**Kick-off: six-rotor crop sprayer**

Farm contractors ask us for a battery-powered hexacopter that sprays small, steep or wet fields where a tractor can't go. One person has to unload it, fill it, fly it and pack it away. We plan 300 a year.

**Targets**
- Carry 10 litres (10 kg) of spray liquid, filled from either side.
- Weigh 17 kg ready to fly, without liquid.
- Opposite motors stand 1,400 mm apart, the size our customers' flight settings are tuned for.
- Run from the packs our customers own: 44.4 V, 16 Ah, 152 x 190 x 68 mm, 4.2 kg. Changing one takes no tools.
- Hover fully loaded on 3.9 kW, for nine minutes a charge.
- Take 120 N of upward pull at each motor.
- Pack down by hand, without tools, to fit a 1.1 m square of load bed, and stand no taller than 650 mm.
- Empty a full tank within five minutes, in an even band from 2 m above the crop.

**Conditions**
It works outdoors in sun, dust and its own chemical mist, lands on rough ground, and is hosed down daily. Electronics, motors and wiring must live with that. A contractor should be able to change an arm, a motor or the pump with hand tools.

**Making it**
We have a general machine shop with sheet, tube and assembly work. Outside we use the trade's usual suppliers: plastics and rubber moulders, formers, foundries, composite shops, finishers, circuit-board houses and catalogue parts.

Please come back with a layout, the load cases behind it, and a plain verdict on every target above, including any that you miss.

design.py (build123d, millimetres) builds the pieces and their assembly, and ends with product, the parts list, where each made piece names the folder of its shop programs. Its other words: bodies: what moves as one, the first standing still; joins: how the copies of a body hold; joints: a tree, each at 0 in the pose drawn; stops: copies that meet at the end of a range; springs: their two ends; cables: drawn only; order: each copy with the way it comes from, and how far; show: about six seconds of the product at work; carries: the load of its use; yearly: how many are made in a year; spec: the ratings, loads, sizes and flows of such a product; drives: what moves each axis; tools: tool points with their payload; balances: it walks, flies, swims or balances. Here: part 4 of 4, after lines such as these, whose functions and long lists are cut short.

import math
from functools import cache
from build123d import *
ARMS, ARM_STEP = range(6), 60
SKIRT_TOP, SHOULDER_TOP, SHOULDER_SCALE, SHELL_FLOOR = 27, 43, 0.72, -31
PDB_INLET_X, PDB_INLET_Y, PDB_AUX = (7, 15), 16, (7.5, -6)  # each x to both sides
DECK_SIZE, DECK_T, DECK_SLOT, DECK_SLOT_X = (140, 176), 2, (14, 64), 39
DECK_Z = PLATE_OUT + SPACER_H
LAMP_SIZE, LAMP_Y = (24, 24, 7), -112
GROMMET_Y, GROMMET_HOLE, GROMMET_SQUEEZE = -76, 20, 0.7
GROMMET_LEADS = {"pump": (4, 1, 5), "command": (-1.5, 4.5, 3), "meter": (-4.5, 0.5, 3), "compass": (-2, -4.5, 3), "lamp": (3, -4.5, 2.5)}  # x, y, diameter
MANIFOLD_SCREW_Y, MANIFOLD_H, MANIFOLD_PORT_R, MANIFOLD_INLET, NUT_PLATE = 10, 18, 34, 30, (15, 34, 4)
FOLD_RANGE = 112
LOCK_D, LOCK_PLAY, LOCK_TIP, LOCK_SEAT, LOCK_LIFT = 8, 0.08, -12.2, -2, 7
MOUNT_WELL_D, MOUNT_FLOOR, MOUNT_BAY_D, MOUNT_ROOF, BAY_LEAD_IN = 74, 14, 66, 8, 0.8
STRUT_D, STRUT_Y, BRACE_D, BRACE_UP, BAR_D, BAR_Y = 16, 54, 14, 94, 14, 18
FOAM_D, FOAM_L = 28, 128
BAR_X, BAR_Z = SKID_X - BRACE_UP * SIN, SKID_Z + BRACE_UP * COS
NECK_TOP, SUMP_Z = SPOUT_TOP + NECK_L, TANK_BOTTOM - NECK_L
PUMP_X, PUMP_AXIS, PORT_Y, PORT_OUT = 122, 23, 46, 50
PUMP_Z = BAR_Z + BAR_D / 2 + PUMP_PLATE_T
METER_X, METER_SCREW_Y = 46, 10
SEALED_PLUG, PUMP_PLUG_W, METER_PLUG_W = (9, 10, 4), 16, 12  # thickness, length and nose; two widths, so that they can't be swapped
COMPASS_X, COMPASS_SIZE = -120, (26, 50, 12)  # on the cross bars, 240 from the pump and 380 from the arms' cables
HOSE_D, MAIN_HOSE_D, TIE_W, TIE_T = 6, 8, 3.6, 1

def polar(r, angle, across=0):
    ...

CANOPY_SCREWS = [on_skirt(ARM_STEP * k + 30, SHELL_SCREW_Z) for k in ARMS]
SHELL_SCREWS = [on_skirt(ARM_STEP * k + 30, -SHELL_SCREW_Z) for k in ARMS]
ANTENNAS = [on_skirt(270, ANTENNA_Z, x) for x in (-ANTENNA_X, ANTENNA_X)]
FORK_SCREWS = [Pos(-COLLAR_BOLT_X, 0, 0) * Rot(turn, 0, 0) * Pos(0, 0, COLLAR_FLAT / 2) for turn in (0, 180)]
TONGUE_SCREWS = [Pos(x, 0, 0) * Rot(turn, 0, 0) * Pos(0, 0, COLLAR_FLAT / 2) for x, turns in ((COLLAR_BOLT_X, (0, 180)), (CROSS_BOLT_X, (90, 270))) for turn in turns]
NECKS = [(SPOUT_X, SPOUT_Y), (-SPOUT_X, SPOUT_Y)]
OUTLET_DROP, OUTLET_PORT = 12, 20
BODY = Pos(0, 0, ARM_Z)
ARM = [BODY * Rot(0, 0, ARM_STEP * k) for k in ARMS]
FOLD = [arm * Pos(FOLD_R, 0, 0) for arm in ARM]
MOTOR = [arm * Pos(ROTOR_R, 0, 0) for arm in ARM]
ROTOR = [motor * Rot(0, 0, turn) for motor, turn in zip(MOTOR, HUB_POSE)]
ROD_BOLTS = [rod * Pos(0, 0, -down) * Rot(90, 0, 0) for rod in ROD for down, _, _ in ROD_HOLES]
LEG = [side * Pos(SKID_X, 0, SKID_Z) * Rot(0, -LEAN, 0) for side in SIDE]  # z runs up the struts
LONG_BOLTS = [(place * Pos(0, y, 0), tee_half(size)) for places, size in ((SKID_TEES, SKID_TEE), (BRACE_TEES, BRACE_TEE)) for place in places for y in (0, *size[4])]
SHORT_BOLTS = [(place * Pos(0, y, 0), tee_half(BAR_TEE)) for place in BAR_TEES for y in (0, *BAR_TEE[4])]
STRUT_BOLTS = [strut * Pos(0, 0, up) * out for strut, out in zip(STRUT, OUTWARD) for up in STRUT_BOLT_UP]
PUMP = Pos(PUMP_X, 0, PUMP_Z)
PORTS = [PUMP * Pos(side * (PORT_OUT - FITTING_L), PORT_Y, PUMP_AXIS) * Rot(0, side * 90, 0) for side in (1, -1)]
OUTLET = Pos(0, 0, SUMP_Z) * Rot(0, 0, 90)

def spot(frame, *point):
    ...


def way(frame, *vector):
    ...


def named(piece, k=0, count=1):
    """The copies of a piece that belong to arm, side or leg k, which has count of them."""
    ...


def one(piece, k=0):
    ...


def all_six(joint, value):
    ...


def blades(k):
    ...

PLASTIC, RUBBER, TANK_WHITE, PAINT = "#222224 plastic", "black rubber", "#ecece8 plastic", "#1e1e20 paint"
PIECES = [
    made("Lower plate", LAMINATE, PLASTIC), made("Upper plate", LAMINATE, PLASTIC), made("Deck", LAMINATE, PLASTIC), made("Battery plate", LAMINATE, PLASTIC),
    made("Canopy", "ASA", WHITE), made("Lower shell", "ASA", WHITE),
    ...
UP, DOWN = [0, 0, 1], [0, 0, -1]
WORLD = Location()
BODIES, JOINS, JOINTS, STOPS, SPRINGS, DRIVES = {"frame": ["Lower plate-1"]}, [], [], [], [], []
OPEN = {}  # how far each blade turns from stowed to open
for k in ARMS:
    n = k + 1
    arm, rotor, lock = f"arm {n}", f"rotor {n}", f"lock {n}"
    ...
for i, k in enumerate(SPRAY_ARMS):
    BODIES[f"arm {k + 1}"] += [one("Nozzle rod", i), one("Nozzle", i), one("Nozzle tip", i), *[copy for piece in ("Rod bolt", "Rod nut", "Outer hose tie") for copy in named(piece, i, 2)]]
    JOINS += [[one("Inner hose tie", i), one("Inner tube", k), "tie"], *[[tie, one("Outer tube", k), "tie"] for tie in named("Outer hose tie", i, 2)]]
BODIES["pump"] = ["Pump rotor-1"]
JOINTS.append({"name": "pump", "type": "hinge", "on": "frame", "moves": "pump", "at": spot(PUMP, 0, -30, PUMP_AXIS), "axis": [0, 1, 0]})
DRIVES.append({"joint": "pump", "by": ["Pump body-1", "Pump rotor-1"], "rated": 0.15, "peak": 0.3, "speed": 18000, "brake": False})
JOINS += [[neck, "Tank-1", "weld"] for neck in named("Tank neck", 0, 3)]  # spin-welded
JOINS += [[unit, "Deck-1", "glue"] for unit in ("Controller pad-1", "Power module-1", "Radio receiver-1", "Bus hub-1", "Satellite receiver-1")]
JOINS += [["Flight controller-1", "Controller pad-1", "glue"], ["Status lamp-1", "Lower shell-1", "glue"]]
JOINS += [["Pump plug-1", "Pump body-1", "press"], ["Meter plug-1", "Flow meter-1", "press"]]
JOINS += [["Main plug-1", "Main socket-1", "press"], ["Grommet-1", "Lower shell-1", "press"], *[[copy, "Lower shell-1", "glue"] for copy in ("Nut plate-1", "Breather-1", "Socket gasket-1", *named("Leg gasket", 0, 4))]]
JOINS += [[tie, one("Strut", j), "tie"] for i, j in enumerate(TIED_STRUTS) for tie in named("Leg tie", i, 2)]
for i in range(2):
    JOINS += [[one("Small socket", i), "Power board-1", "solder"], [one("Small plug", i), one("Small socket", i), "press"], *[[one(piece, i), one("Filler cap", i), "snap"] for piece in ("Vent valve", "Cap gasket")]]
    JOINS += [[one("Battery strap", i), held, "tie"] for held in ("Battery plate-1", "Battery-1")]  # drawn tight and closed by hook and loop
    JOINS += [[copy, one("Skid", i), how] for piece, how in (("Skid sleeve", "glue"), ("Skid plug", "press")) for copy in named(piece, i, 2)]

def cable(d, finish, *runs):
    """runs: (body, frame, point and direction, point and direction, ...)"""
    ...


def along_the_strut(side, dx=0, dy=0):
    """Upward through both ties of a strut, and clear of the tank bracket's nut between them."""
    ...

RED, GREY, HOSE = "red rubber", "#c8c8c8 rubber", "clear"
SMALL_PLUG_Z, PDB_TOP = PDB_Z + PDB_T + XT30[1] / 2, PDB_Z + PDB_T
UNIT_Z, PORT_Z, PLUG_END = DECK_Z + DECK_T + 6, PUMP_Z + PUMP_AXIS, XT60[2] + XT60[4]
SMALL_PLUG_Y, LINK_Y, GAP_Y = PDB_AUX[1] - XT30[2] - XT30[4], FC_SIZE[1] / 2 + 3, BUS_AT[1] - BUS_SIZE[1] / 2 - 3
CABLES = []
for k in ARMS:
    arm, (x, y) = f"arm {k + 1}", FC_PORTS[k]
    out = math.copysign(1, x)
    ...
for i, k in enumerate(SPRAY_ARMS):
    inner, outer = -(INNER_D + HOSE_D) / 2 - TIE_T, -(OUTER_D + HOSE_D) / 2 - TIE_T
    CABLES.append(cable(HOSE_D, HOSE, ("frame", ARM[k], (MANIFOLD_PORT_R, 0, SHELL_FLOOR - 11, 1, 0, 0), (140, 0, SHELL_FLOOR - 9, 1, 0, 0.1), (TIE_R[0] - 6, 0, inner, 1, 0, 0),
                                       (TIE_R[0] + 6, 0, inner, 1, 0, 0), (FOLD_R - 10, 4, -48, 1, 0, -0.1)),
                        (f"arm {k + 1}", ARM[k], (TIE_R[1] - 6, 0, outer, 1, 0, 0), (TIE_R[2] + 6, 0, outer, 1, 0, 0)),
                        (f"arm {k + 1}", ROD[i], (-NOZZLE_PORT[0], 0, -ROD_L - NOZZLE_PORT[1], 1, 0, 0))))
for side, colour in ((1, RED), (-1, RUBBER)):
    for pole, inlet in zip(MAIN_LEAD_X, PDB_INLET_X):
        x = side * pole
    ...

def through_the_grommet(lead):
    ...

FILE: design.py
def from_the_hub(lead, shift):
    """From the bus hub down through the deck and out of the grommet; shift is the lead's place in the deck's slot."""
    x, (gx, gy, _) = DECK_SLOT_X + shift, GROMMET_LEADS[lead]
    return "frame", BODY, (x, GAP_Y, UNIT_Z, 0, -1, 0), (x, 34, UNIT_Z, 0, -1, 0), (x, 23, DECK_Z - 4, 0, 0, -1), (x - 12, 2, 12 - gy, -1, -1.2, 0), (gx, -55, 7 - gy, 0, -1, 0), *through_the_grommet(lead)


def down_the_strut(dx, dy):
    """One of three leads, from under the body to below the tank; dx and dy are its place in their bundle."""
    return [("frame", WORLD, (64, 2 * dy - 44, 442 + 3 * dy + 2 * dx, 1, 0.3, -0.2)), ("frame", LEG[0], *[(*p[:3], 0, 0, -1) for p in along_the_strut(-1, dx, dy)[::-1]]),
            ("frame", WORLD, (156, 2 * dy - 30, 192 - 2 * dx, -1, 0.4, -0.3))]

CABLES += [
    cable(4, RED, ("frame", BODY, (-PDB_AUX[0], SMALL_PLUG_Y, SMALL_PLUG_Z, 0, -1, 0), (-14, -56, -1, -1, 0, 0.8), (-24, -38, 7, 0, 1, 0.1), (-24, 10, 8, -0.1, 1, 0.1), (-DECK_SLOT_X, 26, 25, 0, 0, 1),
                   (-DECK_SLOT_X, 40, UNIT_Z, 0, 1, 0), (-DECK_SLOT_X, GAP_Y, UNIT_Z, 0, 1, 0))),
    cable(5, RUBBER, ("frame", BODY, (PDB_AUX[0], SMALL_PLUG_Y, SMALL_PLUG_Z, 0, -1, 0), (4, -57, SMALL_PLUG_Z + 2, 0, -1, 0), *through_the_grommet("pump")),
          *down_the_strut(0, 1.7), ("frame", PUMP, (6, 8, 2 * PUMP_AXIS - 1, 0, 0, -1))),
    cable(3, RUBBER, from_the_hub("command", 5), *down_the_strut(1.6, -2.1), ("frame", PUMP, (6, 0, 2 * PUMP_AXIS - 1, 0, 0, -1))),
    cable(3, RUBBER, from_the_hub("meter", 1.7), *down_the_strut(-1.6, -2.1), ("frame", WORLD, (112, -26, 179, -1, 0.1, -0.4), (78, -8, 141, -0.5, 0.3, -1)),
          ("frame", Pos(METER_X, PORT_Y, PUMP_Z), (0, -8 - SEALED_PLUG[1], 15, 0, 1, 0))),
    cable(3, RUBBER, from_the_hub("compass", -1.7), ("frame", WORLD, (-64, -44, 442, -1, 0.3, -0.2)), ("frame", LEG[1], *[(*p[:3], 0, 0, -1) for p in along_the_strut(1)[::-1]]),
          ("frame", WORLD, (-150, -44, 150, 0.6, 0, -1)), ("frame", Pos(COMPASS_X, 0, BAR_Z + BAR_D / 2), (0, -COMPASS_SIZE[1] / 2, 6, 0, 1, 0))),
    cable(2.5, RUBBER, from_the_hub("lamp", -5), ("frame", BODY, (3, GROMMET_Y - 14, SHELL_FLOOR - 16, 0, -1, 0), (3, LAMP_Y + 10, SHELL_FLOOR - LAMP_SIZE[2], 0, -0.3, 1))),
    cable(MAIN_HOSE_D, HOSE, ("frame", OUTLET, (0, OUTLET_PORT, -OUTLET_DROP, 0, 1, 0)), ("frame", WORLD, (-54, 28, PORT_Z, 0, 1, 0), (-26, 56, PORT_Z, 1, 0, 0), (METER_X - 19, PORT_Y, PORT_Z, 1, 0, 0))),
    cable(MAIN_HOSE_D, HOSE, ("frame", WORLD, (METER_X + 19, PORT_Y, PORT_Z, 1, 0, 0), (PUMP_X - PORT_OUT, PORT_Y, PORT_Z, 1, 0, 0))),
    cable(MAIN_HOSE_D, HOSE, ("frame", WORLD, (PUMP_X + PORT_OUT, PORT_Y, PORT_Z, 1, 0, 0), (218, 6, 145, 0, -1, 0.25), (184, -22, 165, -1, 0, 0.35), (156, 8, 177, 0, 1, 0.4)),
          ("frame", LEG[0], *along_the_strut(1)), ("frame", WORLD, (92, 28, 450, -1, 0, 0.6)), ("frame", BODY * Rot(0, 0, MANIFOLD_INLET), (MANIFOLD_PORT_R, 0, SHELL_FLOOR - 11, -1, 0, 0))),
]


def put(what, direction=None, travel=None):
    step = {"put": [what] if isinstance(what, str) else list(what)}
    return step | ({"from": direction, "travel": travel} if direction else {})


def fitted(what, how):
    return {"put": [what] if isinstance(what, str) else list(what), "in_place": how}


def group(name, *steps):
    return {"group": name, "steps": list(steps)}


def bolted(bolt, nut, places, first=0):
    """A bolt along each place's z, and its nut from the other side."""
    return [step for i, place in enumerate(places, first) for step in (put(one(bolt, i), way(place, 0, 0, 1), 42), put(one(nut, i), way(place, 0, 0, -1), 9))]


def side_frame(s):
    leg, legs = LEG[s], (2 * s, 2 * s + 1)
    along, ends = way(leg, 0, 0, 1), [way(leg, 0, -1, 0), way(leg, 0, 1, 0)]
    steps = [put(one("Brace", s))]
    for j, end in zip(legs, ends):
        steps += [put(one("Bar tee", j), end, 45), *bolted("Bar bolt", "Bar nut", [SHORT_BOLTS[3 * j][0]], 3 * j), put(one("Brace tee", j), end, 25),
                  group(f"strut {j + 1}", put(one("Strut", j)), put(one("Tank bracket", j), way(leg, 0, 0, -1), 360)), put(f"@strut {j + 1}", along, 130), put(one("Leg seat", j), along, 35), put(one("Skid tee", j), way(leg, 0, 0, -1), 30)]
    steps.append(put(one("Skid", s), ends[0], 290))
    for j, end in zip(legs, ends):
        steps += [put(one("Skid sleeve", j), end, FOAM_L + 5), put(one("Skid plug", j), end, 15), *bolted("Strut bolt", "Strut nut", STRUT_BOLTS[2 * j:2 * j + 2], 2 * j)]
        for first in (2 * j, 8 + 2 * j):
            steps += bolted("Leg bolt", "Leg nut", [place for place, _ in LONG_BOLTS[first:first + 2]], first)
    return group(f"side frame {s + 1}", *steps)


def driven_in(piece, k, places):
    """Arm k's screws, each along its place's z."""
    return [put(copy, way(FOLD[k] * place, 0, 0, 1), 9) for copy, place in zip(named(piece, k, len(places)), places)]


def whole_arm(k):
    n, out, back = k + 1, way(ARM[k], 1, 0, 0), way(ARM[k], -1, 0, 0)
    bearing = [[named(ring, k, 2)[i] for ring in ("Bearing outer ring", "Bearing inner ring")] for i in (0, 1)]
    return [
        group(f"bell {n}", put(one("Bell", k)), put(one("Motor shaft", k), UP, 40), put(one("Rotor ring", k), DOWN, 35), put(one("Magnet set", k), DOWN, 30), put(one("Wave washer", k), DOWN, 30)),
        group(f"motor {n}", put(one("Stator carrier", k)), put(bearing[1], DOWN, 30), put(one("Bearing spacer", k), DOWN, 25), put(bearing[0], DOWN, 12),
              put([one("Stator core", k), one("Stator winding", k)], UP, 45), put(f"@bell {n}", UP, 35), put(one("Shaft clip", k), way(ROTOR[k], -1, 0, 0), 48)),
        group(f"controller {n}", put(one("Motor controller", k)), put([one("Pod socket", k), *named("Phase socket", k, 3)], UP, 10)),
        group(f"cover {n}", put(one("Mount cover", k)), fitted(one("Cover ring", k), "opened"),  # the ring is stretched over the spigot
              put(one("Thermal pad", k), UP, 10), put(f"@controller {n}", UP, 10), put(named("Controller screw", k, 4), UP, 20)),
        group(f"plug {n}", put(one("Pod plug", k)), put(one("Cable grommet", k), back, 10)),
        group(f"tongue {n}", put(one("Hinge tongue", k)), *[put(bush, side, 24) for bush, side in zip(named("Hinge bush", k, 2), (UP, DOWN))], put(one("Cable guide", k), out, 42)),
        group(f"fork {n}", put(one("Hinge fork", k)), put(one("Fold grommet", k), back, 42)),
        group(f"outer arm {n}", put(one("Motor mount", k)), put(named("Wire seal", k, 3), UP, 12), put(f"@motor {n}", UP, 30), put(named("Motor screw", k, 4), DOWN, 45),
              put(f"@cover {n}", DOWN, 30), put(named("Cover screw", k, 4), DOWN, 12), put(f"@plug {n}", back, 62), put(one("Mount dowel", k), DOWN, 8),
              {"put": [one("Outer tube", k)], "path": [[0, 0, 2.2], [round(40 * v, 3) for v in back]]}, put(one("Clamp cap", k), UP, 20), put(named("Clamp screw", k, 4), UP, 25),
              put(f"@tongue {n}", back, 30), *driven_in("Collar bolt", k, TONGUE_SCREWS)),
        group(f"whole arm {n}", put(one("Inner tube", k)), put(one("Arm seal", k), back, 78), put(one("Root sleeve", k), out, 205), put(f"@fork {n}", out, 30), *driven_in("Fork screw", k, FORK_SCREWS),
              put(f"@outer arm {n}", out, 30), put(one("Hinge pin", k), DOWN, 55), put(one("Disc spring", k), UP, 12), put(one("Hinge nut", k), UP, 12),
              put(one("Lock spring", k), DOWN, 42), put(one("Lock pin", k), DOWN, 50), put(one("Lock knob", k), UP, 12), put(one("Knob pin", k), way(ARM[k], 0, -1, 0), 10))]


def propeller(k):
    washers, pair = named("Blade washer", k, 4), zip(blades(k), named("Blade bush", k, 2))
    return [put(one("Hub", k), UP, 10), put(named("Hub screw", k, 4), UP, 15), put(named("Pivot sleeve", k, 2), UP, 5), put(washers[:2], UP, 16),
            *[step for blade, bush in pair for step in (group(f"bushed {blade}", put(bush), put(blade, UP, 12)), put(f"@bushed {blade}", UP, 20))],
            put(washers[2:], UP, 5), put(named("Drag washer", k, 2), UP, 5), put(one("Hub plate", k), UP, 5), put(named("Pivot screw", k, 2), UP, 30)]


ORDER = [
    side_frame(0), side_frame(1), put("@side frame 2"), put(named("Cross bar", 0, 2), [1, 0, 0], 35), put("@side frame 1", [1, 0, 0], 35),
    *[step for j in range(4) for step in bolted("Bar bolt", "Bar nut", [place for place, _ in SHORT_BOLTS[3 * j + 1:3 * j + 3]], 3 * j + 1)],
    *[group(f"cap {i + 1}", put(one("Filler cap", i)), put(one("Cap gasket", i), DOWN, 20), put(one("Vent valve", i), UP, 10)) for i in range(2)],
    group("battery plate", put("Battery plate-1"), put(named("Battery rail", 0, 2), UP, 10), put(named("Rail screw", 0, 6), DOWN, 14)),
    group("tank", put("Tank-1"), put(named("Tank neck", 0, 2), UP, 8), put("Tank neck-3", DOWN, 8), put(named("Tank bush", 0, 4), DOWN, 120), put("@cap 1", UP, 20), put("@cap 2", UP, 20), put("@battery plate", UP, 10)),
    put("@tank", [0, -1, 0], 260), put(named("Tank bolt", 0, 4), DOWN, 130),
    group("pump", put("Pump plate-1"), put(["Pump body-1", "Pump rotor-1"], UP, 10), put(named("Pump screw", 0, 4), DOWN, 14),
          *[put([one("Push fitting", i), one("Fitting collet", i)], way(port, 0, 0, 1), 12) for i, port in enumerate(PORTS)], put("Flow meter-1", UP, 40), put(named("Meter screw", 0, 2), DOWN, 12)),
    {"put": ["@pump"], "path": [[0, 0, 4], [0, 220, 0]]}, put(named("Plate bolt", 0, 4), DOWN, 30), {"put": named("Plate nut", 0, 4), "path": [[0, 0, 12], [0, -220, 0]]},
    put("Compass-1", UP, 10), put(named("Compass bolt", 0, 2), DOWN, 25), {"put": ["Outlet cap-1"], "path": [[0, 0, -27], [-50, 0, 0], [0, 0, 8], [0, -300, 0]]},
    group("lower shell", put("Lower shell-1"), put("Grommet-1", DOWN, 6), put("Status lamp-1", DOWN, 10), put(["Nut plate-1", "Breather-1", "Socket gasket-1", *named("Leg gasket", 0, 4)], UP, 35),
          put("Manifold-1", DOWN, 10), put(named("Manifold screw", 0, 2), DOWN, 28)),
    group("power board", put("Power board-1"), put(named("Arm fuse", 0, 6), DOWN, 10), put(named("Arm socket", 0, 6) + named("Small socket", 0, 2), UP, 10)),
    group("body", put("Lower plate-1"), put(named("Root saddle", 0, 6), UP, 10), put(named("Saddle screw", 0, 24), DOWN, 14), put(named("Shell post", 0, 6), UP, 10),
          put(named("Lower post screw", 0, 6), DOWN, 14), put("Main socket-1", UP, 20), put(named("Socket screw", 0, 2), DOWN, 12), put(named("Spacer", 0, 4), UP, 10),
          put(named("Spacer screw", 0, 4), DOWN, 10), put("@power board", UP, 20), put(named("Board screw", 0, 4), UP, 10),
          put("@lower shell", DOWN, 45), *[put(one("Seam seal", k), way(ARM[k], *polar(1, ARM_STEP / 2), 0), 12) for k in ARMS],
          *[put(what, way(place, 0, 0, 1), 12) for k, place in enumerate(SHELL_SCREWS) for what in (one("Shell washer", 6 + k), one("Shell screw", k))],
          *[step for i, place in enumerate(ANTENNAS) for step in (*[put(one(what, i), way(place, 0, 0, 1), 12) for what in ("Antenna washer", "Antenna")], put(one("Antenna nut", i), way(place, 0, 0, -1), 7))]),
    put("@body", UP, 30), put(named("Seat screw", 0, 8), UP, 16), put("Pump plug-1", UP, 15), put("Meter plug-1", [0, -1, 0], 15),
    *[step for k in ARMS for step in (*whole_arm(k), put(f"@whole arm {k + 1}", UP, 40), put(one("Arm plug", k), way(ARM[k], 1, 0, 0), 10))],
    put(named("Small plug", 0, 2), [0, -1, 0], 8), put(named("Root cap", 0, 6), UP, 20), put(named("Pinch screw", 0, 12), UP, 35),
    group("upper plate", put("Upper plate-1"), put(named("Spacer", 1, 4), UP, 10), put(named("Spacer screw", 1, 4), DOWN, 10)),
    put("@upper plate", UP, 20), put(named("Root screw", 0, 24), UP, 14), put(named("Limit screw", 0, 6), UP, 14), put(named("Upper post screw", 0, 6), UP, 14),
    put("Deck-1", UP, 10), put(named("Board screw", 1, 4), UP, 10), put("Controller pad-1", UP, 10), put("Flight controller-1", UP, 10),
    put(["Power module-1", "Radio receiver-1", "Bus hub-1", "Satellite receiver-1"], UP, 20),
    put("Canopy-1", UP, 70), *[put(one(what, k), way(place, 0, 0, 1), 12) for k, place in enumerate(CANOPY_SCREWS) for what in ("Shell washer", "Canopy screw")],
    put(named("Nozzle rod", 0, 4), DOWN, 20), *[put([one("Nozzle", i), one("Nozzle tip", i)], DOWN, 20) for i in range(4)], *bolted("Rod bolt", "Rod nut", ROD_BOLTS),
    fitted(named("Inner hose tie", 0, 4) + named("Outer hose tie", 0, 8) + named("Leg tie", 0, 6), "tied"),
    *[step for k in ARMS for step in propeller(k)],
    put("Battery-1", [0, 1, 0], 260), fitted(named("Battery strap", 0, 2), "threaded"), put("Main plug-1", DOWN, 25),
]

product = {
    "name": "Six-rotor crop sprayer",
    "yearly": 300,
    "balances": True,
    "pieces": {name: piece for entry in PIECES for name, piece in entry.items()},
    "bodies": BODIES,
    "joins": JOINS,
    "joints": JOINTS,
    "stops": STOPS,
    "springs": SPRINGS,
    "drives": DRIVES,
    "tools": [{"on": "Tank-1", "at": [0, 0, 260], "payload_kg": 10}],
    "carries": [{"on": ["Tank-1"], "newtons": 100}],
    "cables": CABLES,
    "order": ORDER,
    "show": [{"move": all_six("lock", LOCK_LIFT), "seconds": 0.3}, {"move": all_six("fold", FOLD_RANGE), "seconds": 1}, {"move": all_six("fold", 0), "seconds": 1},
             {"move": all_six("lock", 0), "seconds": 0.3}, {"move": OPEN, "seconds": 1}, {"move": {**all_six("rotor", 1800), "pump": 1440}, "seconds": 3, "steady": True}],
    "spec": {"grams": 17000, "volts": 44.4, "watts": 3900, "run_hours": 0.15,
             "loads": [{"on": "Motor mount-1", "newtons": 120, "way": UP, "at": spot(MOTOR[0], 0, 0, MOUNT_FLOOR)},
                       {"in": "Tank-1", "bar": 0.02}],  # the head of its liquid: the pump draws from the tank, and a valve in each cap vents it
             "flows": [{"of": "water", "bar": 0.02, "in": [*NECKS[0], NECK_TOP - 4], "out": spot(OUTLET, 0, OUTLET_PORT - 2, -OUTLET_DROP), "bore": 5}]},
}
